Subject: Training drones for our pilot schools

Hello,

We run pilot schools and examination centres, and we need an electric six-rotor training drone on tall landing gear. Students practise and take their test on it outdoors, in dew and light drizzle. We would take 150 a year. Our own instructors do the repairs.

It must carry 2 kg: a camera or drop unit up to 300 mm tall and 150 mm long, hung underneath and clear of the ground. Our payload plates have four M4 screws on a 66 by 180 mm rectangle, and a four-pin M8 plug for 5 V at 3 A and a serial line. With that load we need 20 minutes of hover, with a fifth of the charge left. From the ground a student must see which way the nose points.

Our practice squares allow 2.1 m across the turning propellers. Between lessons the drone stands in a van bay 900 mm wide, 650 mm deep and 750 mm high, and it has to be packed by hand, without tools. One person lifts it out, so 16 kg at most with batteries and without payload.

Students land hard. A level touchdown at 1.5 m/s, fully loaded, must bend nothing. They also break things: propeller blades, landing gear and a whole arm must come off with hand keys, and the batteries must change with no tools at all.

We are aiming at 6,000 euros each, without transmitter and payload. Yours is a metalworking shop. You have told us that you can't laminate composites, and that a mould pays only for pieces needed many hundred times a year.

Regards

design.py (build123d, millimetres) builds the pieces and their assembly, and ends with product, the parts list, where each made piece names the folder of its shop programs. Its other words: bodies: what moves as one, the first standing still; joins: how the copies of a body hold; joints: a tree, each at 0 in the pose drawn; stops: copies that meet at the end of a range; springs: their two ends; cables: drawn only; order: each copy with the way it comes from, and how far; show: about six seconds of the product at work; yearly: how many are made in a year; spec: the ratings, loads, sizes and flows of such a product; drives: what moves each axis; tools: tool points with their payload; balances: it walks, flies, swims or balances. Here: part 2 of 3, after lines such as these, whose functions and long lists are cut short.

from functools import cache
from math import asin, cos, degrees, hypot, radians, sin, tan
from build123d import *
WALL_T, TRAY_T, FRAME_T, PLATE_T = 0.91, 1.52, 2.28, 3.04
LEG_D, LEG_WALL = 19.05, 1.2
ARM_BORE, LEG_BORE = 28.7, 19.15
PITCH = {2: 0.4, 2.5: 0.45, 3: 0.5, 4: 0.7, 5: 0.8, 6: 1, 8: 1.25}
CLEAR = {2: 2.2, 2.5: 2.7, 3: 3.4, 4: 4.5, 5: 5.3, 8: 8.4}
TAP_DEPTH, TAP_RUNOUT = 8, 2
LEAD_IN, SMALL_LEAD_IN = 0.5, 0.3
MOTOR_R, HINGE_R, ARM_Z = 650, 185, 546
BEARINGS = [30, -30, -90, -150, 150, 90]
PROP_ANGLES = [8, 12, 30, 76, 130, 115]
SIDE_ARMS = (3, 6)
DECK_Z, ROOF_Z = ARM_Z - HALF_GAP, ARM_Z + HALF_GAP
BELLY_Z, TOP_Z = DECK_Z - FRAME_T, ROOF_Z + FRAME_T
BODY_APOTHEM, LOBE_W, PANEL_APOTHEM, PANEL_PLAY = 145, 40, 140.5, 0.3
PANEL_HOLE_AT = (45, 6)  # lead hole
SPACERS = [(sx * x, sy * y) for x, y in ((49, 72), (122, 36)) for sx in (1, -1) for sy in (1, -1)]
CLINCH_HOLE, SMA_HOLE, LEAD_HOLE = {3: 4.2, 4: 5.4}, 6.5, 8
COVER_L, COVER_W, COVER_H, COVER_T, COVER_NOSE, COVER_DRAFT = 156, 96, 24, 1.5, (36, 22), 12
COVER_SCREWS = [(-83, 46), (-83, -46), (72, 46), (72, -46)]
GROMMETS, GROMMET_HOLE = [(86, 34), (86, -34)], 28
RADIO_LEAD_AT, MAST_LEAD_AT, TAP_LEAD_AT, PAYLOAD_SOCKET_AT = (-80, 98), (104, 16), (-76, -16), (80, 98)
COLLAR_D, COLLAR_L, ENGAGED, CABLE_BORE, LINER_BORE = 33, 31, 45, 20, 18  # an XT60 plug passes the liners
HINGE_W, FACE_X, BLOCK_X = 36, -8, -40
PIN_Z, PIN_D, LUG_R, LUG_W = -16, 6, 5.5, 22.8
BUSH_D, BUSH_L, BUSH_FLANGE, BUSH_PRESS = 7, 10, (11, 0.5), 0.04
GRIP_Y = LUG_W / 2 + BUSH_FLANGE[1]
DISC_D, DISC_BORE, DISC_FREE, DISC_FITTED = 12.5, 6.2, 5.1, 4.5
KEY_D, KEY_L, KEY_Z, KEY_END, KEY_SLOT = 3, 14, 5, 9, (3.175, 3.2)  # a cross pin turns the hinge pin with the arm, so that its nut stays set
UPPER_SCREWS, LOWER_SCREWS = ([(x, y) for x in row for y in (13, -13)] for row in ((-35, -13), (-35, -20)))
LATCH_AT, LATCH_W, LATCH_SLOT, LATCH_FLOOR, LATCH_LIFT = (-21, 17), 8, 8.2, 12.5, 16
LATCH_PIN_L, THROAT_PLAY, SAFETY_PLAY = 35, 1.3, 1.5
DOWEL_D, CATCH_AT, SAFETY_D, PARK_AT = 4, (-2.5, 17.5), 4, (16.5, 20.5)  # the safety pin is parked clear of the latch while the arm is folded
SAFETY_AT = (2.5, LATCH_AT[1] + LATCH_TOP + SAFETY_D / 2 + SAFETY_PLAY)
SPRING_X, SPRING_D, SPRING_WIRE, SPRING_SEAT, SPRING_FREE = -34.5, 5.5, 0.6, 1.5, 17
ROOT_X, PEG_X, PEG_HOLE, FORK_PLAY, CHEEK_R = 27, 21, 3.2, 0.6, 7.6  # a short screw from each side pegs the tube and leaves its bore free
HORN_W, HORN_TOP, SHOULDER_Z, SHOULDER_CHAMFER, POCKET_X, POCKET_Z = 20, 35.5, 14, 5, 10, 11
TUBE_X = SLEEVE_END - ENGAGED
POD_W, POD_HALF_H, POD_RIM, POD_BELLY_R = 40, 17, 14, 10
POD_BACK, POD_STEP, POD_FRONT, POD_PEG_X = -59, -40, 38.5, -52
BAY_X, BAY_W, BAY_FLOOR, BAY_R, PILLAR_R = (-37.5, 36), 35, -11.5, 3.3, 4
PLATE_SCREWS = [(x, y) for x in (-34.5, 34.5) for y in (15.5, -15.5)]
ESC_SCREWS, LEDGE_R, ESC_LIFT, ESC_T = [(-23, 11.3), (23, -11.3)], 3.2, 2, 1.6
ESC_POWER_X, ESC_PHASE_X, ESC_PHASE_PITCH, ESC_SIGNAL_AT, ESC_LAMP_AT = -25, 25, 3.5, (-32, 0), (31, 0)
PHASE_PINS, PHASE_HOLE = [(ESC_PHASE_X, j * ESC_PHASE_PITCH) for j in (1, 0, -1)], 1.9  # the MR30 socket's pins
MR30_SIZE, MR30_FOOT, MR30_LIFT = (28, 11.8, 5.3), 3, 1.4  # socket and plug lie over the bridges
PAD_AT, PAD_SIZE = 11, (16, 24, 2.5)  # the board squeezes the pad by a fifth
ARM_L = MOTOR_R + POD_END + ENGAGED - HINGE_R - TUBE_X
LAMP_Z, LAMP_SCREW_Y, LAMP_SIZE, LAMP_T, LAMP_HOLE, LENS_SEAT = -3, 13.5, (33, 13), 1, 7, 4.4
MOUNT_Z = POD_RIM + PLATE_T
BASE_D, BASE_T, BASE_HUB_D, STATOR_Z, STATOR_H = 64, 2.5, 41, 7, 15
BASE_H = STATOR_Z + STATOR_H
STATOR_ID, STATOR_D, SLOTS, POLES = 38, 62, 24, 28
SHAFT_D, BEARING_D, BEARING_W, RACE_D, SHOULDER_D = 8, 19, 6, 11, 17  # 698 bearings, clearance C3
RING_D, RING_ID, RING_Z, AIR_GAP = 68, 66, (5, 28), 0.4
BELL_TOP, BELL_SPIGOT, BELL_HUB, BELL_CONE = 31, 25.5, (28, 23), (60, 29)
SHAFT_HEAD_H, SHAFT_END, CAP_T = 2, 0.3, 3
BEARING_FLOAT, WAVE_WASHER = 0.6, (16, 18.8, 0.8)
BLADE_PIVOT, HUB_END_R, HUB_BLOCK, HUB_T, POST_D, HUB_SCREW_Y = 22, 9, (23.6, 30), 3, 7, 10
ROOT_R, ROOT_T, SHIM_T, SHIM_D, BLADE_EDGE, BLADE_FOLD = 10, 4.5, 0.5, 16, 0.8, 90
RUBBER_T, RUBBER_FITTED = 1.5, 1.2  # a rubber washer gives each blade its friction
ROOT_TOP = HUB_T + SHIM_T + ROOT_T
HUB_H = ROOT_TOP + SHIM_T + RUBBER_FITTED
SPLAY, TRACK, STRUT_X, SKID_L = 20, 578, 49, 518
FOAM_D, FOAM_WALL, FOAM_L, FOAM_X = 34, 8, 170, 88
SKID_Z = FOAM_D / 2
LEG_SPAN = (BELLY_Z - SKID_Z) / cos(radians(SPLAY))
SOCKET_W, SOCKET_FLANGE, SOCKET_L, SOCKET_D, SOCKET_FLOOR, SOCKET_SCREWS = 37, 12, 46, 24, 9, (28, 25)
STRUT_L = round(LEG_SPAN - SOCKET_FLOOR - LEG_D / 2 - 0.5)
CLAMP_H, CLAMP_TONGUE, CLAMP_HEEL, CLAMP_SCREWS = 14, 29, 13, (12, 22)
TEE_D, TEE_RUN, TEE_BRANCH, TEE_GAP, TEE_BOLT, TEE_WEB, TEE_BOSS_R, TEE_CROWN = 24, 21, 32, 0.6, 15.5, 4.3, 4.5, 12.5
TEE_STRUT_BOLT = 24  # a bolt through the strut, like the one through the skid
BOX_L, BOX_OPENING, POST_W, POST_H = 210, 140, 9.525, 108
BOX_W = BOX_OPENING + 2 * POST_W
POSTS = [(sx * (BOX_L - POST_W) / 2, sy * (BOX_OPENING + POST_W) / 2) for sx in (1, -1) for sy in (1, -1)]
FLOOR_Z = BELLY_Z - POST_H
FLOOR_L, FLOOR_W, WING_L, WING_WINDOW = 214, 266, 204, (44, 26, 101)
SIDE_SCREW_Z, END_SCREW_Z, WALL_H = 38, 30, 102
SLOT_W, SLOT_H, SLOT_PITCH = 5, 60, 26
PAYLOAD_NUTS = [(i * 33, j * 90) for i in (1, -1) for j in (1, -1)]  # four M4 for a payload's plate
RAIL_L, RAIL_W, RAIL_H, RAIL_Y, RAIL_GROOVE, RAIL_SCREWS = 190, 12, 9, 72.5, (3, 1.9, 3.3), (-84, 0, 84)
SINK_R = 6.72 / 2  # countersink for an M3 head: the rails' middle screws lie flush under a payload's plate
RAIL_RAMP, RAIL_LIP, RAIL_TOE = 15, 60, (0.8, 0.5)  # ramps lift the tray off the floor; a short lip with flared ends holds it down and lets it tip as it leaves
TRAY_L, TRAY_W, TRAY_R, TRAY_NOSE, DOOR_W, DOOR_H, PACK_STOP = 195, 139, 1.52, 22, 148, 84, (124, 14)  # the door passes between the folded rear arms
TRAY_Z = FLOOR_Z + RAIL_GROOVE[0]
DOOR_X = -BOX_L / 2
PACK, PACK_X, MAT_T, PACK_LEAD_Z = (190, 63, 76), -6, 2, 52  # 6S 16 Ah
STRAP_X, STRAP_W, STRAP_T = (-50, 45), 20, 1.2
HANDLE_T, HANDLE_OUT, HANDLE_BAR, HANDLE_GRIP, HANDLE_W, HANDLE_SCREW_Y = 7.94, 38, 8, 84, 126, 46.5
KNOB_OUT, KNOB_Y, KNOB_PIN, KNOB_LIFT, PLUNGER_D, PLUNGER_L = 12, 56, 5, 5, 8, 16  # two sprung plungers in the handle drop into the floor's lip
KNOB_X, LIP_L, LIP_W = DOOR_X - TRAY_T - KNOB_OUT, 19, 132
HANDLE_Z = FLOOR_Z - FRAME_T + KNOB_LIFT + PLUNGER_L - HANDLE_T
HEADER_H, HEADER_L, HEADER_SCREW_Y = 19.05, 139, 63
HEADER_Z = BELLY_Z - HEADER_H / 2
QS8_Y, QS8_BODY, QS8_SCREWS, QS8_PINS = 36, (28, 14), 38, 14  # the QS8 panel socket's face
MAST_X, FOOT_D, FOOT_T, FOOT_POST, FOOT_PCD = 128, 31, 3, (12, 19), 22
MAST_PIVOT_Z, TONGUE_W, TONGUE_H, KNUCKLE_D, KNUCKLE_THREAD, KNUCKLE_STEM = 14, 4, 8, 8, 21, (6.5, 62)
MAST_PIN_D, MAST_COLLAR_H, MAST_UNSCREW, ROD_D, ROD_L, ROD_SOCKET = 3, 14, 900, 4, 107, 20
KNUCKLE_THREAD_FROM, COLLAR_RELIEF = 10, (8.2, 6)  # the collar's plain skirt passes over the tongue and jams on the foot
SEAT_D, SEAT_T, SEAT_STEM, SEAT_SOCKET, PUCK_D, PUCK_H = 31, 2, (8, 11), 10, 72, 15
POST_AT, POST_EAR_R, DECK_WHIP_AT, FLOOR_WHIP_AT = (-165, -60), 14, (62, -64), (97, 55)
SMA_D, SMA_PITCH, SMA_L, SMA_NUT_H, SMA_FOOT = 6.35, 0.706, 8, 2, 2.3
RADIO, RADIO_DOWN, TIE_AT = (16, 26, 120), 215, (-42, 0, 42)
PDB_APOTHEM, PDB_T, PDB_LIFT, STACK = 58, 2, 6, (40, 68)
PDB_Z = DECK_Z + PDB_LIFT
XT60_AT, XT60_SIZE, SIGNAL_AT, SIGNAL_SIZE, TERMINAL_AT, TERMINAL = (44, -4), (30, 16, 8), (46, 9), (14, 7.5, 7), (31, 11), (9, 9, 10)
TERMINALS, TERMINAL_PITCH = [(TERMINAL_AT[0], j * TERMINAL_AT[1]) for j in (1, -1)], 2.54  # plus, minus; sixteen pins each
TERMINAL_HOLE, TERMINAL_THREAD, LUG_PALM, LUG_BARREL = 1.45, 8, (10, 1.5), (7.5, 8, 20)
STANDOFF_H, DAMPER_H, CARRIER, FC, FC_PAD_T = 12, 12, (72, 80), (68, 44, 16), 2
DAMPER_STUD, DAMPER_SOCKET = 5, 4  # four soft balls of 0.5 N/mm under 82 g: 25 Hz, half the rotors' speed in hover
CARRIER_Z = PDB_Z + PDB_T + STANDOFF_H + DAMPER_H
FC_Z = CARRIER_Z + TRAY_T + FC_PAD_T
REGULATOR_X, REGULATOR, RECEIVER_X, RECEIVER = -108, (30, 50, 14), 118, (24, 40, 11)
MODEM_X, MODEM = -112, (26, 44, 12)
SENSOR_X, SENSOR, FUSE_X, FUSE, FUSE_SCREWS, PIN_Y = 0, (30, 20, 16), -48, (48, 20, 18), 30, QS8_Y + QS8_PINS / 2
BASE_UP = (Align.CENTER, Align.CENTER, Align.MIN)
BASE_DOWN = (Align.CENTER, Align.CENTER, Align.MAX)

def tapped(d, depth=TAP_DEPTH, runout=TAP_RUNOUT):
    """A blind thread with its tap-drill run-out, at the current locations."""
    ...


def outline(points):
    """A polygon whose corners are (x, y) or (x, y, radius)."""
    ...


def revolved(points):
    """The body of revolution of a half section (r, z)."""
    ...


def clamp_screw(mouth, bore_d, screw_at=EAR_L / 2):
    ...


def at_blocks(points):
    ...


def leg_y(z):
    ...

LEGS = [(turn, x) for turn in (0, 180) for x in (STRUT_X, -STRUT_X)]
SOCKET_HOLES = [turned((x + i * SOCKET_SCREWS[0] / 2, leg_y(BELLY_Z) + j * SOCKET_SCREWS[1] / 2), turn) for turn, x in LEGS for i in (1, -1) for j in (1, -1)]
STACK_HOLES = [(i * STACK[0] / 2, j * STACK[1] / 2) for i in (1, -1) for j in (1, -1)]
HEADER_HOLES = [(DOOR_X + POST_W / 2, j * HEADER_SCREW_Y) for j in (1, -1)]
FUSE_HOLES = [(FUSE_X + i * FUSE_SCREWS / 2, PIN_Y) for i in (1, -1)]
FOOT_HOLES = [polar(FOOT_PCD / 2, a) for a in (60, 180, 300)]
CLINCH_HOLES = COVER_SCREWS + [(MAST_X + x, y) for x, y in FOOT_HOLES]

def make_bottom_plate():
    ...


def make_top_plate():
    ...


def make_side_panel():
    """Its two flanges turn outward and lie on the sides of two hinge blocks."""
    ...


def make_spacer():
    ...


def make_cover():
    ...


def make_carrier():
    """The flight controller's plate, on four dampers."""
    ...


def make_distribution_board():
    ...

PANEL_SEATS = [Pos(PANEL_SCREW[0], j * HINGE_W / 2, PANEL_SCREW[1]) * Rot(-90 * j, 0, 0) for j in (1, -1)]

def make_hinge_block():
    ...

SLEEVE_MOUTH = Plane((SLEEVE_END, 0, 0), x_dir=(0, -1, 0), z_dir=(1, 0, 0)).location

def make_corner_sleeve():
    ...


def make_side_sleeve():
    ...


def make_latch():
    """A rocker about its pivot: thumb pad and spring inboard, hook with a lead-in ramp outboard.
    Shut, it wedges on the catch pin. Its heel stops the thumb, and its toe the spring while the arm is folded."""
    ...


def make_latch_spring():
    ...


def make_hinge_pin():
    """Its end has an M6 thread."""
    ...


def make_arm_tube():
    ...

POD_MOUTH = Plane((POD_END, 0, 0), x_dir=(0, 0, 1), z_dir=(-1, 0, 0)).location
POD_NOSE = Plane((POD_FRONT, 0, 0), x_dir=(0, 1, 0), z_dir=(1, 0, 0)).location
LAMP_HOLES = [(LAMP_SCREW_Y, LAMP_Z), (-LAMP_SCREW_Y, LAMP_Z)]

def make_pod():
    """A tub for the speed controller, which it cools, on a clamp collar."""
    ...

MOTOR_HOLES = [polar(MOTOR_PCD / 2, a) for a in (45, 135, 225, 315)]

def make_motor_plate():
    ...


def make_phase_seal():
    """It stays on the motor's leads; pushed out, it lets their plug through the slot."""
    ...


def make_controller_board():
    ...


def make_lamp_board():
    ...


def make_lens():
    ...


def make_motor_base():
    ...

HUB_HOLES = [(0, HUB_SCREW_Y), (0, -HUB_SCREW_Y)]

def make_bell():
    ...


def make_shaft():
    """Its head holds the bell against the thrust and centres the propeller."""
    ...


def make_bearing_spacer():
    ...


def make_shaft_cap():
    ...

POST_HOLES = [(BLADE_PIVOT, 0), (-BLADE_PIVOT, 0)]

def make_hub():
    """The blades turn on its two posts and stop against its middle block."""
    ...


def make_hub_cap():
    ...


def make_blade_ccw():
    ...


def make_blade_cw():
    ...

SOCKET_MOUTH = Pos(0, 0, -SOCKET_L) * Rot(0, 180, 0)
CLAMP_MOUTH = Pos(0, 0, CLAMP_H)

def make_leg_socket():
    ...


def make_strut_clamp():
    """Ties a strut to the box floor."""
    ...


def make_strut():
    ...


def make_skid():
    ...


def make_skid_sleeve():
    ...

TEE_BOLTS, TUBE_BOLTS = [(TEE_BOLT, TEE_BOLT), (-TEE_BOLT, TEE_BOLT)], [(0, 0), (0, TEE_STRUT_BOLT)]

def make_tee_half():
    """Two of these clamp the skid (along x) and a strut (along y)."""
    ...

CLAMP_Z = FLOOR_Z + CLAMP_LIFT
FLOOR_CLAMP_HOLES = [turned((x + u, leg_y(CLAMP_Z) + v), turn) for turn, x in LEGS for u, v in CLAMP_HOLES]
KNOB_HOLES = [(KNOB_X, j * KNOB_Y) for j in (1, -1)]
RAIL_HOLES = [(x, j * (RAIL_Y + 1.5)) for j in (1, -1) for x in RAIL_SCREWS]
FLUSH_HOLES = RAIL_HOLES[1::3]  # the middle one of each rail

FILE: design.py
def make_box_post():
    with BuildPart() as part:
        Box(POST_W, POST_W, POST_H)
        with Locations(Pos(0, 0, POST_H / 2), Pos(0, 0, -POST_H / 2) * Rot(180, 0, 0)):
            tapped(3)
        for z, turn in ((SIDE_SCREW_Z, (90, 0, 0)), (END_SCREW_Z, (0, 90, 0))):  # M3, through
            with Locations((0, 0, z), (0, 0, -z)):
                Cylinder(3 / 2, POST_W, rotation=turn, mode=Mode.SUBTRACT)
    return part.part


def make_box_floor():
    with BuildPart() as part:
        with BuildSketch():
            x, y = FLOOR_L / 2, BOX_W / 2 + 3
            side = [(x, y, 8), (WING_L / 2, FLOOR_W / 2, 8), (-WING_L / 2, FLOOR_W / 2, 8), (-x, y, 8)]
            lip = [(-x, LIP_W / 2, 4), (-x - LIP_L, LIP_W / 2, 8)]
            add(outline(side + lip + [(u, -v, r) for u, v, r in (side + lip)[::-1]]))
            with GridLocations(WING_WINDOW[0] + 22, 2 * WING_WINDOW[2], 3, 2):
                RectangleRounded(*WING_WINDOW[:2], 8, mode=Mode.SUBTRACT)
            for holes, d in (([*POSTS, *FLOOR_CLAMP_HOLES, *RAIL_HOLES], CLEAR[3]), ([FLOOR_WHIP_AT], SMA_HOLE), (PAYLOAD_NUTS, CLINCH_HOLE[4]), (KNOB_HOLES, KNOB_PIN + 0.4)):
                with Locations(*holes):
                    Circle(d / 2, mode=Mode.SUBTRACT)
        extrude(amount=FRAME_T)
        with Locations(*[Pos(x, y, 0) * Rot(180, 0, 0) for x, y in FLUSH_HOLES]):
            CounterSinkHole(CLEAR[3] / 2, SINK_R, FRAME_T, 90)
    return part.part


def box_wall(length, screws, screw_z, slots, leads=()):
    with BuildPart() as part:
        with BuildSketch():
            RectangleRounded(length, WALL_H, 2)
            with GridLocations(screws, 2 * screw_z, 2, 2):
                Circle(CLEAR[3] / 2, mode=Mode.SUBTRACT)
            with GridLocations(SLOT_PITCH, 0, slots, 1):
                SlotOverall(SLOT_H, SLOT_W, rotation=90, mode=Mode.SUBTRACT)
            for at in leads:
                with Locations(at):
                    Circle(LEAD_HOLE / 2, mode=Mode.SUBTRACT)
        extrude(amount=WALL_T)
    return part.part


def make_box_side():
    return box_wall(BOX_L, BOX_L - POST_W, SIDE_SCREW_Z, 6)


COAX_Z = 40


def make_box_front():
    return box_wall(BOX_W, BOX_OPENING + POST_W, END_SCREW_Z, 4, [(FLOOR_WHIP_AT[1], COAX_Z)])


@cache
def rail_way():
    """The groove from the side; its ramps and flares run on past the rail."""
    low, high, run_out = RAIL_GROOVE[0], RAIL_GROOVE[0] + RAIL_GROOVE[1], RAIL_RAMP / 3
    end, top = RAIL_L / 2 + run_out, 2 * RAIL_H - high
    ramp = [(RAIL_L / 2 - RAIL_RAMP, low), (RAIL_L / 2 - RAIL_TOE[0], RAIL_TOE[1]), (end, -run_out * RAIL_TOE[1] / RAIL_TOE[0])]
    side = ramp + [(end, top), (RAIL_LIP / 2 + RAIL_RAMP, top), (RAIL_LIP / 2 + RAIL_RAMP, RAIL_H - RAIL_TOE[0]), (RAIL_LIP / 2, high)]
    return outline(side + [(-x, z) for x, z in side[::-1]])


def make_rail():
    with BuildPart() as part:
        Box(RAIL_L, RAIL_W, RAIL_H, align=BASE_UP)
        extrude(Plane.XZ.offset(RAIL_W / 2) * rail_way(), amount=RAIL_GROOVE[2], dir=(0, 1, 0), mode=Mode.SUBTRACT)
        with Locations(*[(x, y - RAIL_Y, RAIL_H) for x, y in RAIL_HOLES[:3]]):  # M3, through
            Hole(3 / 2, RAIL_H)
    return part.part


def make_header():
    """The bar over the box's mouth: it carries the two battery sockets. z points aft, y up."""
    with BuildPart() as part:
        with BuildSketch():
            Rectangle(HEADER_L, HEADER_H)
            with GridLocations(2 * QS8_Y, 0, 2, 1):
                RectangleRounded(QS8_BODY[0] + 0.4, QS8_BODY[1] + 0.4, 3, mode=Mode.SUBTRACT)
                with GridLocations(QS8_SCREWS, 0, 2, 1):
                    Circle(3 / 2, mode=Mode.SUBTRACT)
        extrude(amount=-POST_W)
        with Locations(*[Pos(y, HEADER_H / 2, -POST_W / 2) * Rot(-90, 0, 0) for _, y in HEADER_HOLES]):
            tapped(3)
    return part.part


PACK_Z = TRAY_Z + TRAY_T + MAT_T


@cache
def tray_bed():
    """The tray's flat part, from the door's inner face; its nose tapers to find the box's mouth."""
    with BuildSketch(mode=Mode.PRIVATE) as sketch:
        side = [(TRAY_R, TRAY_W / 2), (TRAY_L - TRAY_NOSE, TRAY_W / 2, 20), (TRAY_L - TRAY_R, PACK_STOP[0] / 2)]
        add(outline(side + [(p[0], -p[1], *p[2:]) for p in side[::-1]]))
        with Locations(*[(x - DOOR_X, j * (PACK[1] + STRAP_T / 2)) for x in STRAP_X for j in (1, -1)]):
            SlotOverall(STRAP_W + 4, 2.6, mode=Mode.SUBTRACT)
    return sketch.sketch


@cache
def tray_door():
    """The door: x across, y up from the tray's underside."""
    low, narrow, wide = TRAY_R + TRAY_T, TRAY_W / 2, DOOR_W / 2
    side = [(narrow, low), (narrow, low + 4), (wide, low + 8, 3), (wide, DOOR_H, 3)]
    with BuildSketch(mode=Mode.PRIVATE) as sketch:
        add(outline(side + [(-p[0], *p[1:]) for p in side[::-1]]))
        with Locations(*[(j * HANDLE_SCREW_Y, HANDLE_Z + HANDLE_T / 2 - TRAY_Z) for j in (1, -1)]):
            Circle(CLEAR[3] / 2, mode=Mode.SUBTRACT)
        with Locations(*[(j * QS8_Y, PACK_Z + PACK_LEAD_Z - TRAY_Z) for j in (1, -1)]):  # the packs' plugs pass here
            RectangleRounded(QS8_BODY[0] + 6, QS8_BODY[1] + 6, 6, mode=Mode.SUBTRACT)
    return sketch.sketch


@cache
def tray_stop():
    """The flange that keeps the packs from sliding off the nose: x across, y up."""
    low, half = TRAY_R + TRAY_T, PACK_STOP[0] / 2
    return outline([(half, low), (half, PACK_STOP[1], 3), (-half, PACK_STOP[1], 3), (-half, low)])


def make_tray():
    with BuildPart() as part:
        extrude(tray_bed(), amount=TRAY_T, dir=(0, 0, 1))
        for x, way, width, flange in ((0, -1, TRAY_W, tray_door()), (TRAY_L, 1, PACK_STOP[0], tray_stop())):
            with BuildSketch(Plane.XZ, mode=Mode.PRIVATE) as bend:
                with Locations((x - way * TRAY_R, TRAY_R + TRAY_T)):
                    Circle(TRAY_R + TRAY_T)
                    Circle(TRAY_R, mode=Mode.SUBTRACT)
                    Rectangle(10, 10, align=(Align.MIN if way > 0 else Align.MAX, Align.MAX), mode=Mode.INTERSECT)
            extrude(bend.sketch, amount=width / 2, both=True)
            extrude(Plane.YZ.offset(x) * flange, amount=TRAY_T, dir=(way, 0, 0))
    return part.part


@cache
def handle_outline():
    """A bow with two feet, from the door's outer face."""
    grip, half = HANDLE_GRIP / 2, HANDLE_W / 2
    side = [(HANDLE_BAR - HANDLE_OUT, grip, 8), (0, grip), (0, half), (KNOB_Y - half - KNOB_OUT, half, 8), (-HANDLE_OUT, grip + 3, 12)]
    return outline(side + [(p[0], -p[1], *p[2:]) for p in side[::-1]])


def make_tray_handle():
    with BuildPart() as part:
        extrude(handle_outline(), amount=HANDLE_T, dir=(0, 0, 1))
        with Locations(*[(-KNOB_OUT, j * KNOB_Y, HANDLE_T) for j in (1, -1)]):  # M8, through
            Hole(PLUNGER_D / 2, HANDLE_T)
        with Locations(*[Pos(0, j * HANDLE_SCREW_Y, HANDLE_T / 2) * Rot(0, 90, 0) for j in (1, -1)]):
            tapped(3)
    return part.part


def make_mat():
    with BuildPart() as part:
        with BuildSketch():
            RectangleRounded(PACK[0] - 6, 2 * PACK[1] - 4, 6)
        extrude(amount=MAT_T)
    return part.part


# ---------------------------------------------------------------- mast
FOOT = [(FOOT_POST[0] / 2 - LEAD_IN, FOOT_POST[1]), (FOOT_POST[0] / 2, FOOT_POST[1] - LEAD_IN), (FOOT_POST[0] / 2, FOOT_T), (FOOT_D / 2 - LEAD_IN, FOOT_T),
        (FOOT_D / 2, FOOT_T - LEAD_IN), (FOOT_D / 2, 0)]
KNUCKLE = [(KNUCKLE_STEM[0] / 2 - LEAD_IN, KNUCKLE_STEM[1]), (KNUCKLE_STEM[0] / 2, KNUCKLE_STEM[1] - LEAD_IN), (KNUCKLE_STEM[0] / 2, KNUCKLE_THREAD + 0.75),
           (KNUCKLE_D / 2, KNUCKLE_THREAD), (KNUCKLE_D / 2, -KNUCKLE_D / 2)]
SEAT = [(SEAT_STEM[0] / 2 - LEAD_IN, -SEAT_STEM[1]), (SEAT_STEM[0] / 2, LEAD_IN - SEAT_STEM[1]), (SEAT_STEM[0] / 2, 0), (SEAT_D / 2, 0), (SEAT_D / 2, SEAT_T)]


def make_mast_foot():
    with BuildPart() as part:
        add(revolved([(0, FOOT_POST[1]), *FOOT, (0, 0)]))
        with Locations((0, 0, MAST_PIVOT_Z - KNUCKLE_D / 2)):
            Box(FOOT_D, TONGUE_W + 0.1, FOOT_POST[1], align=BASE_UP, mode=Mode.SUBTRACT)
        with Locations((0, 0, MAST_PIVOT_Z)):
            Cylinder((MAST_PIN_D - 0.02) / 2, FOOT_D, rotation=(90, 0, 0), mode=Mode.SUBTRACT)
        with Locations(*[(x, y, FOOT_T) for x, y in FOOT_HOLES]):
            Hole(CLEAR[3] / 2, FOOT_T)
    return part.part


def make_mast_knuckle():
    """About its pivot: a tongue with a square heel aft, an M8 thread for the collar, a socket for the rod."""
    r = KNUCKLE_D / 2
    with BuildPart() as part:
        add(revolved([(0, KNUCKLE_STEM[1]), *KNUCKLE, (0, -r)]))
        with Locations(*[(0, j * (TONGUE_W / 2 + r), TONGUE_H) for j in (1, -1)]):
            Box(2 * KNUCKLE_D, KNUCKLE_D, 2 * TONGUE_H, align=BASE_DOWN, mode=Mode.SUBTRACT)
        with BuildSketch(Plane.XZ):
            Rectangle(r + 1, r + 1, align=(Align.MIN, Align.MAX))
            Circle(r - 0.01, mode=Mode.SUBTRACT)
            Circle((MAST_PIN_D + 0.03) / 2)
        extrude(amount=r, both=True, mode=Mode.SUBTRACT)
        with Locations((0, 0, KNUCKLE_STEM[1])):
            Hole((ROD_D + 0.1) / 2, ROD_SOCKET)
    return part.part


def make_mast_collar():
    with BuildPart() as part:
        Cylinder(FOOT_POST[0] / 2, MAST_COLLAR_H, align=BASE_UP)
        chamfer(part.edges().filter_by(GeomType.CIRCLE), LEAD_IN)
        with Locations(Rot(180, 0, 0)):
            CounterBoreHole(KNUCKLE_D / 2, COLLAR_RELIEF[0] / 2, COLLAR_RELIEF[1], MAST_COLLAR_H)
    return part.part


def make_mast_rod():
    with BuildPart() as part:
        Cylinder(ROD_D / 2, ROD_L, align=BASE_UP)
    return part.part


def make_antenna_seat():
    with BuildPart() as part:
        add(revolved([(0, -SEAT_STEM[1]), *SEAT, (0, SEAT_T)]))
        with Locations(Pos(0, 0, -SEAT_STEM[1]) * Rot(180, 0, 0)):
            Hole((ROD_D + 0.1) / 2, SEAT_SOCKET)
    return part.part


# ---------------------------------------------------------------- bought parts
def make_screw(standard, d, length):
    """ISO 4762 cap screw or ISO 7380 button screw."""
    if standard == "ISO4762":
        r, h, key = {2: 1.9, 2.5: 2.25, 3: 2.75}[d], d, {2: 1.5, 2.5: 2, 3: 2.5}[d]
        head = [(r, 0), (r, 0.9 * h), (r - 0.1 * h, h)]
    else:
        r, h, key = 0.95 * d, 0.55 * d, {3: 2, 4: 2.5, 5: 3}[d]
        head = [(r, 0), (r, 0.15 * h), (0.8 * r, 0.65 * h), (0.48 * r, h)]
    with BuildPart() as part:
        add(revolved([(0, -length), (0.4 * d, -length), (d / 2, 0.1 * d - length), (d / 2, 0), *head, (0, h)]))
        with BuildSketch(Plane.XY.offset(h)):
            RegularPolygon(key / 2, 6, major_radius=False)
        extrude(amount=-0.55 * h, mode=Mode.SUBTRACT)
    return part.part


def make_flush_screw(length):
    """ISO 10642 M3 countersunk screw; the face of its head lies on z = 0."""
    with BuildPart() as part:
        add(revolved([(0, -length), (1.2, -length), (1.5, 0.3 - length), (1.5, 1.5 - SINK_R), (2.8, 2.8 - SINK_R), (2.8, 0), (0, 0)]))
        with BuildSketch():
            RegularPolygon(2 / 2, 6, major_radius=False)
        extrude(amount=-1.1, mode=Mode.SUBTRACT)
    return part.part


def make_hexagon(flats, height, bore, crown=0):
    """A nut or a standoff; crown is a lock nut's collar."""
    with BuildPart() as part:
        with BuildSketch():
            RegularPolygon(flats / 2, 6, major_radius=False)
        extrude(amount=height - crown)
        if crown:
            with Locations((0, 0, height - crown)):
                Cone(flats / 2 - 0.15, flats / 2 - 0.55, crown, align=BASE_UP)
        Hole(bore / 2)
    return part.part


def make_round(*section):
    with BuildPart() as part:
        add(revolved(section))
    return part.part


def make_ring(bore, d, height):
    return make_round((bore / 2, 0), (d / 2, 0), (d / 2, height), (bore / 2, height))


def make_dowel(d, length):
    return make_round((0, 0), (0.4 * d, 0), (d / 2, 0.1 * d), (d / 2, length - 0.1 * d), (0.4 * d, length), (0, length))


def make_clinch_nut(d, body_d, height):
    shank = CLINCH_HOLE[d] / 2
    return make_round((d / 2, -0.9), (shank, -0.9), (shank, 0), (body_d / 2, 0), (body_d / 2, height), (d / 2, height))


def make_motor_connector():
    """MR30: the angled socket on its foot and three pins, with the motor's plug in it."""
    with BuildPart() as part:
        with Locations((MR30_FOOT / 2, 0, MR30_LIFT)):
            Box(*MR30_SIZE, align=(Align.MAX, Align.CENTER, Align.MIN))
        Box(MR30_FOOT, MR30_SIZE[1], MR30_LIFT, align=BASE_UP)
        with GridLocations(0, ESC_PHASE_PITCH, 1, 3):
            Cylinder(PHASE_HOLE / 2 - 0.15, ESC_T + 0.6, align=BASE_DOWN)
    return part.part


def make_power_terminal():
    with BuildPart() as part:
        add(make_case(TERMINAL, 1))
        with Locations((0, 0, TERMINAL[2])):
            Hole(5 / 2, TERMINAL_THREAD)
    return part.part


def make_lug():
    """A ring lug; its barrel is covered with heat-shrink sleeve."""
    d, start, end = LUG_BARREL
    with BuildPart() as part:
        with BuildSketch():
            Circle(LUG_PALM[0] / 2)
            Rectangle(start + 2, d - 1, align=(Align.MIN, Align.CENTER))
            Circle(CLEAR[5] / 2, mode=Mode.SUBTRACT)
        extrude(amount=LUG_PALM[1])
        with Locations(Pos(start, 0, d / 2 + 0.1) * Rot(0, 90, 0)):
            Cylinder(d / 2, end - start, align=BASE_UP)
    return part.part


def make_payload_socket():
    """An M8 panel socket: its barrel hangs under z = 0, its thread passes the plate."""
    return make_round((0, -2), (4, -2), (4, -8), (5.5, -8), (5.5, 0), (4, 0), (4, 9), (0, 9))


def ball_track(r):
    """The half section of the inner ring's groove, or of the row of balls that runs in it."""
    middle = BEARING_W / 2
    return [(r, middle + 1), (r - 0.6, middle, 1), (r, middle - 1)]


def make_bearing_inner():
    r, w = SHAFT_D / 2, BEARING_W
    return make_round((5.75, 0), (r, 0), (r, w), (5.75, w), *ball_track(5.75))


def make_bearing_outer():
    r, w = BEARING_D / 2, BEARING_W
    return make_round((5.85, 0.3), (8.1, 0.3), (8.1, 0), (r, 0), (r, w), (8.1, w), (8.1, w - 0.3), (5.85, w - 0.3), *ball_track(5.85))


def make_stator_core():
    with BuildPart() as part:
        with BuildSketch():
            Circle(STATOR_D / 2)
            Circle(STATOR_D / 2 - 1.2, mode=Mode.SUBTRACT)
            with PolarLocations(STATOR_D / 2, SLOTS, 180 / SLOTS):
                Rectangle(4, 1.8, mode=Mode.SUBTRACT)
            with PolarLocations(0, SLOTS):
                Rectangle(STATOR_D / 2 - 1, 2.6, align=(Align.MIN, Align.CENTER))
            Circle(STATOR_ID / 2 + 2.8)
            Circle(STATOR_ID / 2, mode=Mode.SUBTRACT)
        extrude(amount=STATOR_H)
    return part.part


def make_winding():
    """24 coils, one round each tooth, and the ring of their links."""
    inner = STATOR_ID / 2 + 3
    with BuildPart(mode=Mode.PRIVATE) as coil:
        with BuildSketch(Plane.YZ.offset(inner)):
            with Locations((0, STATOR_H / 2)):
                SlotOverall(STATOR_H + 5, 5.4, rotation=90)
                Rectangle(2.6, STATOR_H, mode=Mode.SUBTRACT)
        extrude(amount=STATOR_D / 2 - 1.5 - inner)
    with BuildPart() as part:
        with PolarLocations(0, SLOTS):
            add(coil.part)
        add(revolved([(inner + 0.5, -2), (inner + 5.5, -2), (inner + 5.5, -1), (inner + 0.5, -1)]))
    return part.part


def make_magnet_ring():
    with BuildPart() as part:
        add(revolved([(RING_ID / 2, RING_Z[0]), (RING_D / 2, RING_Z[0]), (RING_D / 2, RING_Z[1]), (RING_ID / 2, RING_Z[1])]))
        with PolarLocations(STATOR_D / 2 + AIR_GAP, POLES):
            with Locations((0, 0, STATOR_Z)):
                Box(2, 5.8, STATOR_H, align=(Align.MIN, Align.CENTER, Align.MIN))
    return part.part


def make_case(size, radius):
    """The case of a bought unit, standing on z = 0."""
    with BuildPart() as part:
        with BuildSketch():
            RectangleRounded(*size[:2], radius)
        extrude(amount=size[2])
        if size[2] > 5:
            chamfer(part.edges().group_by(Axis.Z)[-1], min(radius, 2) / 2)
    return part.part


def make_flight_controller():
    with BuildPart() as part:
        add(make_case(FC, 4))
        with Locations((0, 0, FC[2])):  # two rows of keyed sockets
            with GridLocations(FC[0] - 16, 10, 2, 4):
                Box(4.5, 9, 3, align=BASE_DOWN, mode=Mode.SUBTRACT)
    return part.part


def make_regulator():
    with BuildPart() as part:
        add(make_case(REGULATOR, 2))
        with Locations((0, 0, REGULATOR[2])):
            with GridLocations(0, 5, 1, 8):
                Box(REGULATOR[0], 2.5, 3, align=BASE_DOWN, mode=Mode.SUBTRACT)
    return part.part


def make_puck():
    r = PUCK_D / 2
    return make_round((0, 0), (r - 3, 0, 2), (r, 5, 2), (r, PUCK_H, 6), (0, PUCK_H))


def make_sma_socket():
    """An SMA bulkhead socket, 1/4-36, with its flange behind the plate and the crimp of its lead."""
    return make_round((0, SMA_L), (0, -SMA_L), (2, -SMA_L), (2, -FRAME_T - 2), (4.5, -FRAME_T - 2), (4.5, -FRAME_T), (SMA_D / 2, -FRAME_T), (SMA_D / 2, SMA_L))


def sma_plug(top, r):
    """The start of an antenna's half section: its axis and its thread."""
    return [(0, top), (0, SMA_L), (SMA_D / 2, SMA_L), (SMA_D / 2, SMA_FOOT), (r, SMA_FOOT)]


def make_post_antenna():
    return make_round(*sma_plug(110, 13), (13, 58, 4), (9.5, 66, 4), (9.5, 110, 3))


def make_floor_whip():
    return make_round(*sma_plug(85, 4.5), (4.5, 22), (3.5, 26), (2.5, 85, 2))


def make_deck_whip():
    """A hinged whip, laid forward."""
    with BuildPart() as part:
        add(revolved([*sma_plug(31, 5.5), (5.5, 31, 3)]))
        with Locations(Pos(0, 0, 24) * Rot(0, 90, 0)):
            add(revolved([(0, 0), (5, 0), (5, 35), (3.5, 40), (3.5, 52), (5, 56), (5, 150), (4, 156), (3.5, 200, 2.5), (0, 200)]))
    return part.part


def make_radio():
    """The telemetry radio with its stub antenna, hanging down."""
    with BuildPart() as part:
        with BuildSketch():
            RectangleRounded(*RADIO[:2], 3)
        extrude(amount=RADIO[2] / 2, both=True)
        with Locations(Pos(0, 0, -RADIO[2] / 2) * Rot(180, 0, 0)):
            add(revolved([(0, 0), (4, 0), (4, 5), (5.5, 7), (5.5, 22, 3), (0, 22)]))
    return part.part


def make_tie():
    """A releasable cable tie round strut and radio; its head has a thumb tab."""
    r = LEG_D / 2
    lean = asin((RADIO[1] / 2 - r) / (r + 4))
    touch = (-r * sin(lean), r * cos(lean))
    with BuildPart() as part:
        with BuildSketch() as inside:
            Circle(r)
            side = [touch, (r + 1, RADIO[1] / 2), (r + RADIO[0], RADIO[1] / 2, 3)]
            add(outline(side + [(p[0], -p[1], *p[2:]) for p in side[::-1]]))
        with BuildSketch():
            offset(inside.sketch, 1.2)
            with Locations((r + RADIO[0] + 2.5, 0)):
                Rectangle(5, 9)
            add(inside.sketch, mode=Mode.SUBTRACT)
        extrude(part.pending_faces[-1], amount=2.4, both=True)
    return part.part


def make_strap():
    with BuildPart() as part:
        with BuildSketch(Plane.YZ):
            with Locations((0, (PACK[2] - MAT_T - TRAY_T) / 2)):
                RectangleRounded(2 * (PACK[1] + STRAP_T), PACK[2] + MAT_T + TRAY_T + 2 * STRAP_T, 1.5)
                RectangleRounded(2 * PACK[1], PACK[2] + MAT_T + TRAY_T, 0.3, mode=Mode.SUBTRACT)
        extrude(amount=STRAP_W / 2, both=True)
    return part.part


def make_battery_socket():
    """QS8: its flange lies on z = 0, the body passes through the header."""
    with BuildPart() as part:
        with BuildSketch():
            SlotOverall(QS8_SCREWS + 9, QS8_BODY[1] + 4)
            with GridLocations(QS8_SCREWS, 0, 2, 1):
                Circle(3.2 / 2, mode=Mode.SUBTRACT)
        extrude(amount=3)
        with BuildSketch():
            RectangleRounded(*QS8_BODY, 3)
        extrude(amount=-18)
        with BuildSketch(Plane.XY.offset(3)):
            RectangleRounded(QS8_BODY[0] - 2, QS8_BODY[1] - 2, 2)
        extrude(amount=-10, mode=Mode.SUBTRACT)
    return part.part


def make_battery_plug():
    with BuildPart() as part:
        with BuildSketch():
            RectangleRounded(*QS8_BODY, 2)
        extrude(amount=16)
        with BuildSketch():
            RectangleRounded(QS8_BODY[0] - 2, QS8_BODY[1] - 2, 2)
        extrude(amount=-10)
    return part.part


def make_plunger_body():
    """It holds the plunger's spring and the notch of its rest position."""
    with BuildPart() as part:
        add(make_hexagon(10, 5, KNOB_PIN))
        add(make_ring(KNOB_PIN, PLUNGER_D, -PLUNGER_L))
    return part.part


def make_knob():
    """The plunger's pin with its knob."""
    r, tip = KNOB_PIN / 2 - 0.02, -PLUNGER_L - KNOB_LIFT
    return make_round((0, tip), (r - LEAD_IN, tip), (r, tip + LEAD_IN), (r, 5), (4.5, 5), (4.5, 11, 2), (8, 14, 1), (8, 18, 2), (0, 18))


def make_fuse():
    """A covered holder with its fuse, and two threaded inserts in its base."""
    with BuildPart() as part:
        add(make_case(FUSE, 3))
        with Locations(Rot(180, 0, 0)):
            with GridLocations(FUSE_SCREWS, 0, 2, 1):
                Hole(3 / 2, TAP_DEPTH)
    return part.part


def make_damper():
    """A hollow ball with a stud below and a threaded socket above."""
    floor, middle, wall = DAMPER_H - DAMPER_SOCKET, DAMPER_H / 2, 1.2
    return make_round((0, -DAMPER_STUD), (1.5, -DAMPER_STUD), (1.5, 0), (4, 0), (7.5, middle, 5), (4, DAMPER_H), (1.5, DAMPER_H), (1.5, floor), (0, floor),
                      (0, floor - 0.6), (2.5, floor - 0.6), (2.5, DAMPER_H - wall), (3.5, DAMPER_H - wall), (6.3, middle, 4), (3.5, wall), (0, wall))


def make_cable_bush(length):
    inner, outer, flange = LINER_BORE / 2, CABLE_BORE / 2 + 0.2, CABLE_BORE / 2 + 1.5
    return make_round((inner, -length, 0.5), (outer, -length), (outer, 0), (flange, 0), (flange, 1.2), (inner, 1.2, 0.6))


def make_grommet(hole, wall):
    r = hole / 2
    return make_round((r - 1.5, -1.2), (r + 2, -1.2), (r + 2, 0), (r, 0), (r, wall), (r + 2, wall), (r + 2, wall + 1.2), (r - 1.5, wall + 1.2))


# ---------------------------------------------------------------- places
FLIP = Rot(180, 0, 0)
ALONG_X, ALONG_Y, AGAINST_Y = Rot(0, 90, 0), Rot(-90, 0, 0), Rot(90, 0, 0)
ARMS = range(1, 7)
hinges = [Rot(0, 0, b) * Pos(HINGE_R, 0, ARM_Z) for b in BEARINGS]
pods = [h * Pos(MOTOR_R - HINGE_R, 0, 0) for h in hinges]
motors = [p * Pos(0, 0, MOUNT_Z) for p in pods]
rotors = [m * Rot(0, 0, a - b) for m, a, b in zip(motors, PROP_ANGLES, BEARINGS)]
hubs = [r * Pos(0, 0, BELL_TOP) for r in rotors]
pivots = [[h * Rot(0, 0, turn) * Pos(BLADE_PIVOT, 0, ROOT_TOP - ROOT_T / 2) for turn in (0, 180)] for h in hubs]
legs = [Rot(0, 0, turn) * Pos(x, leg_y(BELLY_Z), BELLY_Z) * Rot(SPLAY, 0, 0) for turn, x in LEGS]
clamps = [leg * Pos(0, 0, (CLAMP_Z - BELLY_Z) / cos(radians(SPLAY))) for leg in legs]
tees = [leg * Pos(0, 0, -LEG_SPAN) * AGAINST_Y for leg in legs]
skids = [Pos(0, j * TRACK / 2, SKID_Z) * Rot(j * SPLAY, 0, 0) * ALONG_X for j in (1, -1)]
panels = [Rot(0, 0, 60 * k) * Pos(PANEL_APOTHEM, 0, ARM_Z) * Plane.YZ.location for k in range(6)]
box_middle = Pos(0, 0, FLOOR_Z + POST_H / 2)
box_sides = [box_middle * Rot(0, 0, turn) * Pos(0, -BOX_W / 2, 0) * AGAINST_Y for turn in (0, 180)]
box_front = box_middle * Pos(BOX_L / 2, 0, 0) * Plane.YZ.location
header = Plane((DOOR_X, 0, HEADER_Z), x_dir=(0, -1, 0), z_dir=(-1, 0, 0)).location
battery_sockets = [header * Pos(j * QS8_Y, 0, 0) for j in (-1, 1)]
knobs = [Pos(x, y, HANDLE_Z + HANDLE_T) for x, y in KNOB_HOLES]
foot = Pos(MAST_X, 0, TOP_Z)
mast = foot * Pos(0, 0, MAST_PIVOT_Z)
rod = mast * Pos(0, 0, KNUCKLE_STEM[1] - ROD_SOCKET)
seat = rod * Pos(0, 0, ROD_L + SEAT_STEM[1] - SEAT_SOCKET)
radio_strut = legs[1] * Pos(0, 0, -RADIO_DOWN)
radio = radio_strut * Pos(LEG_D / 2 + RADIO[0] / 2, 0, 0)
pdb_top = Pos(0, 0, PDB_Z + PDB_T)
antennas = [Pos(*POST_AT, TOP_Z), Pos(*DECK_WHIP_AT, TOP_Z), Pos(*FLOOR_WHIP_AT, FLOOR_Z - FRAME_T) * FLIP]


def on(points, z, turn=Rot(0, 0, 0)):
    return [Pos(*tuple(p)[:2], z) * turn for p in points]


def each(frames, places, piece):
    """A copy of the piece at each place in each frame."""
    return [frame * place * piece for frame in frames for place in (places if isinstance(places, list) else [places])]


if __name__ == "__main__":
    here = Pos(0, 0, 0)
    button_8, button_6 = make_screw("ISO7380", 3, 8), make_screw("ISO7380", 3, 6)
    lock_nut, clamp_bolt = make_hexagon(5.5, 4, 3, 1.6), make_screw("ISO4762", 3, 10)
    tube_bolt, thin_grommet = make_screw("ISO4762", 3, 30), make_grommet(LEAD_HOLE, WALL_T)
    lens, skid_sleeve = make_lens(), make_skid_sleeve()
    bush_r, bush_end = (BUSH_D + BUSH_PRESS) / 2, BUSH_FLANGE[1] - BUSH_L
    bearing_seats = [here, Pos(0, 0, BASE_H - BEARING_W)]
    assembly = Compound(children=[
        Pos(0, 0, BELLY_Z) * make_bottom_plate(),  # Bottom plate-1
        Pos(0, 0, ROOF_Z) * make_top_plate(),  # Top plate-1
        *each(panels, here, make_side_panel()),  # Side panel
        *each(hinges, [p * Pos(0, 0, WALL_T) for p in PANEL_SEATS], button_6),  # Panel screw
        *each([panels[0] * Pos(*PANEL_HOLE_AT), panels[3] * Pos(*PANEL_HOLE_AT), box_front * Pos(FLOOR_WHIP_AT[1], COAX_Z)], here, thin_grommet),  # Panel grommet

        *each(on(SPACERS, DECK_Z), here, make_spacer()),  # Spacer
        *each(on(at_blocks(LOWER_SCREWS) + SPACERS, BELLY_Z, FLIP), here, button_8),  # Lower frame screw
        *each(on(at_blocks(UPPER_SCREWS) + SPACERS, TOP_Z), here, button_8),  # Upper frame screw
        *each(on(CLINCH_HOLES, ROOF_Z, FLIP), here, make_clinch_nut(3, 6.3, 1.5)),  # Clinch nut
        Pos(0, 0, TOP_Z) * make_cover(),  # Cover-1
        *each(on(COVER_SCREWS, TOP_Z + COVER_T), here, button_6),  # Cover screw
        *each(on(GROMMETS, BELLY_Z), here, make_grommet(GROMMET_HOLE, FRAME_T)),  # Power grommet
        *each([Pos(*RADIO_LEAD_AT, BELLY_Z), Pos(*MAST_LEAD_AT, ROOF_Z), Pos(*TAP_LEAD_AT, BELLY_Z)], here, make_grommet(LEAD_HOLE, FRAME_T)),  # Lead grommet
        Pos(*PAYLOAD_SOCKET_AT, BELLY_Z) * make_payload_socket(),  # Payload socket-1
        Pos(*PAYLOAD_SOCKET_AT, DECK_Z) * make_hexagon(13, 4, 8),  # Payload socket nut-1

        *each(hinges, here, make_hinge_block()),  # Hinge block
        *each(hinges, [Pos(0, j * LUG_W / 2, PIN_Z) * Rot(-90 * j, 0, 0) for j in (1, -1)],
              make_round((PIN_D / 2, bush_end), (bush_r, bush_end), (bush_r, 0), (BUSH_FLANGE[0] / 2, 0),
                         (BUSH_FLANGE[0] / 2, BUSH_FLANGE[1]), (PIN_D / 2, BUSH_FLANGE[1], 0.6))),  # Hinge bush
        *each(hinges, Pos(0, GRIP_Y, PIN_Z) * ALONG_Y, make_hinge_pin()),  # Hinge pin
        *each(hinges, Pos(KEY_END - KEY_L, GRIP_Y + KEY_Z, PIN_Z) * ALONG_X, make_ring(KEY_D - 1.2, KEY_D + 0.04, KEY_L)),  # Hinge key
        *each(hinges, Pos(0, -HINGE_W / 2, PIN_Z) * AGAINST_Y, make_ring(DISC_BORE, DISC_D, DISC_FITTED)),  # Hinge disc springs
        *each(hinges, Pos(0, -HINGE_W / 2 - DISC_FITTED, PIN_Z) * AGAINST_Y, make_hexagon(10, 7, PIN_D, 1.8)),  # Hinge nut
        *each(hinges, Pos(LATCH_AT[0], 0, LATCH_AT[1]), make_latch()),  # Latch
        *each(hinges, Pos(LATCH_AT[0], -LATCH_PIN_L / 2, LATCH_AT[1]) * ALONG_Y, make_dowel(DOWEL_D, LATCH_PIN_L)),  # Latch pin
        *each(hinges, Pos(SPRING_X, 0, LATCH_FLOOR - SPRING_SEAT), make_latch_spring()),  # Latch spring
        *each([hinges[n - 1] for n in ARMS if n not in SIDE_ARMS], here, make_corner_sleeve()),  # Corner sleeve
        *each([hinges[n - 1] for n in SIDE_ARMS], here, make_side_sleeve()),  # Side sleeve
        *each(hinges, Pos(CATCH_AT[0], -HORN_W / 2, CATCH_AT[1]) * ALONG_Y, make_dowel(DOWEL_D, HORN_W)),  # Catch pin
        *each(hinges, Pos(SAFETY_AT[0], HORN_W / 2, SAFETY_AT[1]) * ALONG_Y,
              make_round((0, -HORN_W - 3), (SAFETY_D / 2, -HORN_W - 3, 1), (SAFETY_D / 2, 0), (3, 0), (3, 6), (4.5, 7), (4.5, 10, 1), (0, 10))),  # Safety pin
        *each(hinges, clamp_screw(SLEEVE_MOUTH, ARM_BORE), clamp_bolt),  # Sleeve clamp screw
        *each(hinges, [Pos(PEG_X, j * HINGE_W / 2, 0) * Rot(-90 * j, 0, 0) for j in (1, -1)], make_screw("ISO7380", 3, 5)),  # Sleeve peg screw
        *each(hinges, Pos(TUBE_X, 0, 0) * ALONG_X, make_arm_tube()),  # Arm tube
        *each(hinges, Pos(BLOCK_X, 0, 0) * Rot(0, -90, 0), make_cable_bush(FACE_X - BLOCK_X - 0.2)),  # Hinge cable bush
        *each(hinges, Pos(TUBE_X, 0, 0) * ALONG_X, make_cable_bush(18)),  # Sleeve cable bush
        *each(hinges, Pos(TUBE_X + ARM_L, 0, 0) * Rot(0, -90, 0), make_cable_bush(7)),  # Pod cable bush

        *each(pods, here, make_pod()),  # Pod
        *each(pods, clamp_screw(POD_MOUTH, ARM_BORE), clamp_bolt),  # Pod clamp screw
        *each(pods, [Pos(POD_PEG_X, j * POD_W / 2, 0) * Rot(-90 * j, 0, 0) for j in (1, -1)], button_8),  # Pod peg screw
        *each(pods, Pos(PAD_AT, 0, BAY_FLOOR), make_case(PAD_SIZE, 2)),  # Thermal pad
        *each(pods, Pos(0, 0, BAY_FLOOR + ESC_LIFT), make_controller_board()),  # Speed controller board
        *each(pods, Pos(ESC_PHASE_X, 0, BAY_FLOOR + ESC_LIFT + ESC_T), make_motor_connector()),  # Motor connector
        *each(pods, on(ESC_SCREWS, BAY_FLOOR + ESC_LIFT + ESC_T), make_screw("ISO4762", 2.5, 5)),  # Controller screw
        *each(pods, POD_NOSE * Pos(0, LAMP_Z, 0), make_lamp_board()),  # Lamp board
        *each(pods[:2], POD_NOSE, lens),  # Red lens
        *each(pods[2:], POD_NOSE, lens),  # Green lens
        *each(pods, [POD_NOSE * p for p in on(LAMP_HOLES, LENS_SEAT)], make_screw("ISO4762", 2, 8)),  # Lens screw
        *each(pods, Pos(0, 0, POD_RIM), make_motor_plate()),  # Motor plate
        *each(pods, Pos(-ESC_PHASE_X, 0, POD_RIM), make_phase_seal()),  # Phase seal
        *each(pods, on(PLATE_SCREWS, MOUNT_Z), button_8),  # Motor plate screw

        *each(motors, here, make_motor_base()),  # Motor base
        *each(motors, on(MOTOR_HOLES, -PLATE_T, FLIP), make_screw("ISO7380", 4, 10)),  # Motor screw
        *each(motors, Pos(0, 0, STATOR_Z), make_stator_core()),  # Stator core
        *each(motors, Pos(0, 0, STATOR_Z), make_winding()),  # Stator winding
        *each(motors, bearing_seats, make_bearing_outer()),  # Bearing outer ring
        *each(motors, Pos(0, 0, BASE_H - BEARING_W - BEARING_FLOAT), make_ring(*WAVE_WASHER)),  # Wave washer
        *each(rotors, bearing_seats, make_bearing_inner()),  # Bearing inner ring
        *each(rotors, Pos(0, 0, BEARING_W), make_bearing_spacer()),  # Bearing spacer
        *each(rotors, here, make_shaft()),  # Motor shaft
        *each(rotors, FLIP, make_shaft_cap()),  # Shaft cap
        *each(rotors, FLIP * Pos(0, 0, CAP_T), make_screw("ISO7380", 4, 10)),  # Shaft screw
        *each(rotors, here, make_magnet_ring()),  # Magnet ring
        *each(rotors, here, make_bell()),  # Bell
        *each(hubs, here, make_hub()),  # Propeller hub
        *each(hubs, Pos(0, 0, HUB_H), make_hub_cap()),  # Hub cap
        *each(hubs, on(HUB_HOLES, HUB_H + PLATE_T), make_screw("ISO7380", 3, 20)),  # Hub screw
        *each(hubs, on(POST_HOLES, HUB_H + PLATE_T), make_screw("ISO7380", 3, 10)),  # Blade screw
        *each(hubs, on(POST_HOLES, HUB_T) + on(POST_HOLES, ROOT_TOP), make_ring(POST_D + 0.2, SHIM_D, SHIM_T)),  # Blade washer
        *each(hubs, on(POST_HOLES, ROOT_TOP + SHIM_T), make_ring(POST_D + 0.2, SHIM_D, RUBBER_T)),  # Rubber washer
        *each(sum(pivots[0::2], []), here, make_blade_cw()),  # Clockwise blade
        *each(sum(pivots[1::2], []), here, make_blade_ccw()),  # Anticlockwise blade

        *each(legs, here, make_leg_socket()),  # Leg socket
        *each(on(SOCKET_HOLES, DECK_Z), here, make_screw("ISO7380", 3, 10)),  # Socket screw
        *each(legs, clamp_screw(SOCKET_MOUTH, LEG_BORE), clamp_bolt),  # Socket clamp screw
        *each(legs, Pos(0, 0, -SOCKET_FLOOR - STRUT_L), make_strut()),  # Strut
        *each(clamps, here, make_strut_clamp()),  # Strut clamp
        *each(clamps, clamp_screw(CLAMP_MOUTH, LEG_BORE, CLAMP_H / 2), clamp_bolt),  # Strut clamp screw
        *each(tees, [here, Rot(0, 180, 0)], make_tee_half()),  # Tee half
        *each(tees, on(TEE_BOLTS, -TEE_WEB, FLIP), make_screw("ISO4762", 3, 14)),  # Tee bolt
        *each(tees, on(TEE_BOLTS, TEE_WEB), lock_nut),  # Tee nut
        *each(tees, Pos(0, 0, -TEE_CROWN) * FLIP, tube_bolt),  # Skid bolt
        *each(tees, Pos(0, 0, TEE_CROWN), lock_nut),  # Skid nut
        *each(tees, Pos(0, TEE_STRUT_BOLT, -TEE_CROWN) * FLIP, tube_bolt),  # Strut bolt
        *each(tees, Pos(0, TEE_STRUT_BOLT, TEE_CROWN), lock_nut),  # Strut nut
        *each(skids, Pos(0, 0, -SKID_L / 2), make_skid()),  # Skid
        *each(skids, Pos(0, 0, FOAM_X), skid_sleeve),  # Red sleeve
        *each(skids, Pos(0, 0, -FOAM_X - FOAM_L), skid_sleeve),  # Black sleeve
        *each(skids, [Pos(0, 0, SKID_L / 2), FLIP * Pos(0, 0, SKID_L / 2)],
              make_round((6.5, -11), (LEG_D / 2 - LEG_WALL + 0.2, -11, 1), (LEG_D / 2 - LEG_WALL + 0.2, 0), (LEG_D / 2, 0), (LEG_D / 2, 3, 2), (0, 3), (0, 0), (6.5, 0))),  # Skid plug

        *each([box_middle], on(POSTS, 0), make_box_post()),  # Box post
        *each(on(POSTS + HEADER_HOLES, DECK_Z), here, button_8),  # Box top screw
        Pos(0, 0, FLOOR_Z - FRAME_T) * make_box_floor(),  # Box floor-1
        *each(on(PAYLOAD_NUTS, FLOOR_Z), here, make_clinch_nut(4, 7.9, 2)),  # Payload nut
        *each(on(POSTS + FLOOR_CLAMP_HOLES, FLOOR_Z - FRAME_T, FLIP), here, button_8),  # Floor screw
        *each(box_sides, here, make_box_side()),  # Box side
        box_front * make_box_front(),  # Box front-1
        *each(box_sides, [p * Pos(0, 0, WALL_T) for p in GridLocations(BOX_L - POST_W, 2 * SIDE_SCREW_Z, 2, 2)], button_6),  # Box side screw
        *each([box_front], [p * Pos(0, 0, WALL_T) for p in GridLocations(BOX_OPENING + POST_W, 2 * END_SCREW_Z, 2, 2)], button_6),  # Box front screw
        *each([here, Rot(0, 0, 180)], Pos(0, RAIL_Y, FLOOR_Z), make_rail()),  # Rail
        *each(on([p for p in RAIL_HOLES if p not in FLUSH_HOLES], FLOOR_Z - FRAME_T, FLIP), here, make_screw("ISO7380", 3, 10)),  # Rail screw
        *each(on(FLUSH_HOLES, FLOOR_Z - FRAME_T, FLIP), here, make_flush_screw(10)),  # Flush rail screw
        header * make_header(),  # Header-1
        *each(battery_sockets, here, make_battery_socket()),  # Battery socket
        *each(battery_sockets, on([(QS8_SCREWS / 2, 0), (-QS8_SCREWS / 2, 0)], 3), button_8),  # Battery socket screw
        *each(battery_sockets, Pos(0, 0, 3), make_battery_plug()),  # Battery plug
        Pos(DOOR_X, 0, TRAY_Z) * make_tray(),  # Tray-1
        Pos(PACK_X, 0, TRAY_Z + TRAY_T) * make_mat(),  # Battery mat-1
        *each(on([(PACK_X, j * PACK[1] / 2) for j in (1, -1)], PACK_Z), here, make_case(PACK, 4)),  # Battery pack
        *each(on([(x, 0) for x in STRAP_X], PACK_Z), here, make_strap()),  # Battery strap
        Pos(DOOR_X - TRAY_T, 0, HANDLE_Z) * make_tray_handle(),  # Tray handle-1
        *each(on([(DOOR_X, j * HANDLE_SCREW_Y) for j in (1, -1)], HANDLE_Z + HANDLE_T / 2, ALONG_X), here, button_8),  # Handle screw
        *each(knobs, here, make_plunger_body()),  # Plunger body
        *each(knobs, here, make_knob()),  # Tray knob

        *each(on(STACK_HOLES, DECK_Z), here, make_ring(3.2, 7, PDB_LIFT)),  # Board spacer
        *each(on(STACK_HOLES, BELLY_Z, FLIP), here, make_screw("ISO7380", 3, 16)),  # Board screw
        Pos(0, 0, PDB_Z) * make_distribution_board(),  # Distribution board-1
        *each([pdb_top * Rot(0, 0, b) for b in BEARINGS], Pos(XT60_AT[0] + XT60_SIZE[0] / 2, XT60_AT[1], 0), make_case(XT60_SIZE, 1)),  # Arm connector
        *each([pdb_top * Rot(0, 0, b) for b in BEARINGS], Pos(SIGNAL_AT[0] + SIGNAL_SIZE[0] / 2, SIGNAL_AT[1], 0), make_case(SIGNAL_SIZE, 1)),  # Signal connector
        *each([pdb_top], on(TERMINALS, 0), make_power_terminal()),  # Power terminal
        *each([pdb_top], on(TERMINALS, TERMINAL[2]), make_lug()),  # Power lug
        *each([pdb_top], on(TERMINALS, TERMINAL[2] + LUG_PALM[1]), make_screw("ISO7380", 5, 8)),  # Terminal screw
        *each([pdb_top], on(STACK_HOLES, 0), make_hexagon(5.5, STANDOFF_H, 3)),  # Standoff
        *each([pdb_top], on(STACK_HOLES, STANDOFF_H), make_damper()),  # Damper
        Pos(0, 0, CARRIER_Z) * make_carrier(),  # Controller carrier-1
        *each(on(STACK_HOLES, CARRIER_Z + TRAY_T), here, make_screw("ISO7380", 3, 5)),  # Carrier screw
        Pos(0, 0, FC_Z - FC_PAD_T) * make_case((FC[0] - 6, FC[1] - 6, FC_PAD_T), 3),  # Controller pad-1
        Pos(0, 0, FC_Z) * make_flight_controller(),  # Flight controller-1
        Pos(REGULATOR_X, 0, DECK_Z) * make_regulator(),  # Regulator-1
        Pos(RECEIVER_X, 0, DECK_Z) * make_case(RECEIVER, 2),  # Receiver-1
        Pos(MODEM_X, 0, ROOF_Z) * FLIP * make_case(MODEM, 2),  # Modem-1
        Pos(SENSOR_X, PIN_Y, BELLY_Z) * FLIP * make_case(SENSOR, 2),  # Current sensor-1
        Pos(FUSE_X, PIN_Y, BELLY_Z) * FLIP * make_fuse(),  # Main fuse-1
        *each(on(FUSE_HOLES, DECK_Z), here, button_8),  # Fuse screw
        radio * make_radio(),  # Telemetry radio-1
        *each([radio_strut], [Pos(0, 0, z) for z in TIE_AT], make_tie()),  # Cable tie
        antennas[0] * make_post_antenna(),  # Post antenna-1
        antennas[1] * make_deck_whip(),  # Deck antenna-1
        antennas[2] * make_floor_whip(),  # Floor antenna-1
        *each(antennas, here, make_sma_socket()),  # Antenna socket
        *each(antennas, here, make_hexagon(8, SMA_NUT_H, SMA_D)),  # Antenna nut

        foot * make_mast_foot(),  # Mast foot-1
        *each([foot], on(FOOT_HOLES, FOOT_T), button_8),  # Mast foot screw
        mast * Pos(0, -FOOT_POST[0] / 2, 0) * ALONG_Y * make_dowel(MAST_PIN_D, FOOT_POST[0]),  # Mast pin-1
        mast * make_mast_knuckle(),  # Mast knuckle-1
        foot * Pos(0, 0, FOOT_POST[1]) * make_mast_collar(),  # Mast collar-1
        rod * make_mast_rod(),  # Mast rod-1
        seat * make_antenna_seat(),  # Antenna seat-1
        seat * Pos(0, 0, SEAT_T) * make_puck(),  # Satellite receiver-1
    ])


# ---------------------------------------------------------------- the product
def named(piece, count, first=1):
    return [f"{piece}-{k}" for k in range(first, first + count)]


def of_arm(n, piece, count=1):
    """The copies of a piece that belong to arm n."""
    if piece == "Sleeve":
        kin = [k for k in ARMS if (k in SIDE_ARMS) == (n in SIDE_ARMS)]
        piece, n = "Side sleeve" if n in SIDE_ARMS else "Corner sleeve", kin.index(n) + 1
    elif piece == "Lens":
        piece, n = ("Red lens", n) if n <= 2 else ("Green lens", n - 2)
    elif piece == "Blade":
        piece, n = "Clockwise blade" if n % 2 else "Anticlockwise blade", (n + 1) // 2
    return named(piece, count, (n - 1) * count + 1)


def spot(frame, x=0, y=0, z=0):
    return [round(v, 3) for v in (frame * Pos(x, y, z)).position]


def way(frame, x, y, z):
    return [round(v, 5) for v in ((frame * Pos(x, y, z)).position - frame.position).normalized()]


def made(folder, material, finish, **more):
    return {"folder": folder, "material": material, "finish": finish, **more}


def bought(name, finish, material, grams, **more):
    return {"bought": name, "finish": finish, "material": material, "grams": grams, **more}


def thread(male, d, z0, z1, pitch=None):
    return {"male": male, "d": d, "pitch": pitch or PITCH[d], "from": [0, 0, z0], "to": [0, 0, z1]}


def put(copies, source=None, travel=30, **more):
    return {"put": [copies] if isinstance(copies, str) else copies, **({"from": source, "travel": travel} if source else {}), **more}


def group(name, steps, source, travel):
    return [{"group": name, "steps": steps}, put(f"@{name}", source, travel)]


def lead(d, colour, *points):
    """points: body, frame, place and direction in that frame."""
    return {"d": d, "finish": f"{colour} rubber", "through": [[body, spot(frame, *at), way(frame, *toward)] for body, frame, at, toward in points]}


def service_loop(frame, x, y, z, radius, drift):
    """One turn of slack in a lead that runs along x; a fold draws it smaller."""
    quarters = [(0, 0, FORE), (1, 1, UP), (0, 2, AFT), (-1, 1, DOWN), (0, 0, FORE)]
    return [("frame", frame, (x + u * radius, y + k * drift / 4, z + v * radius), toward) for k, (u, v, toward) in enumerate(quarters)]


WORLD = Pos(0, 0, 0)
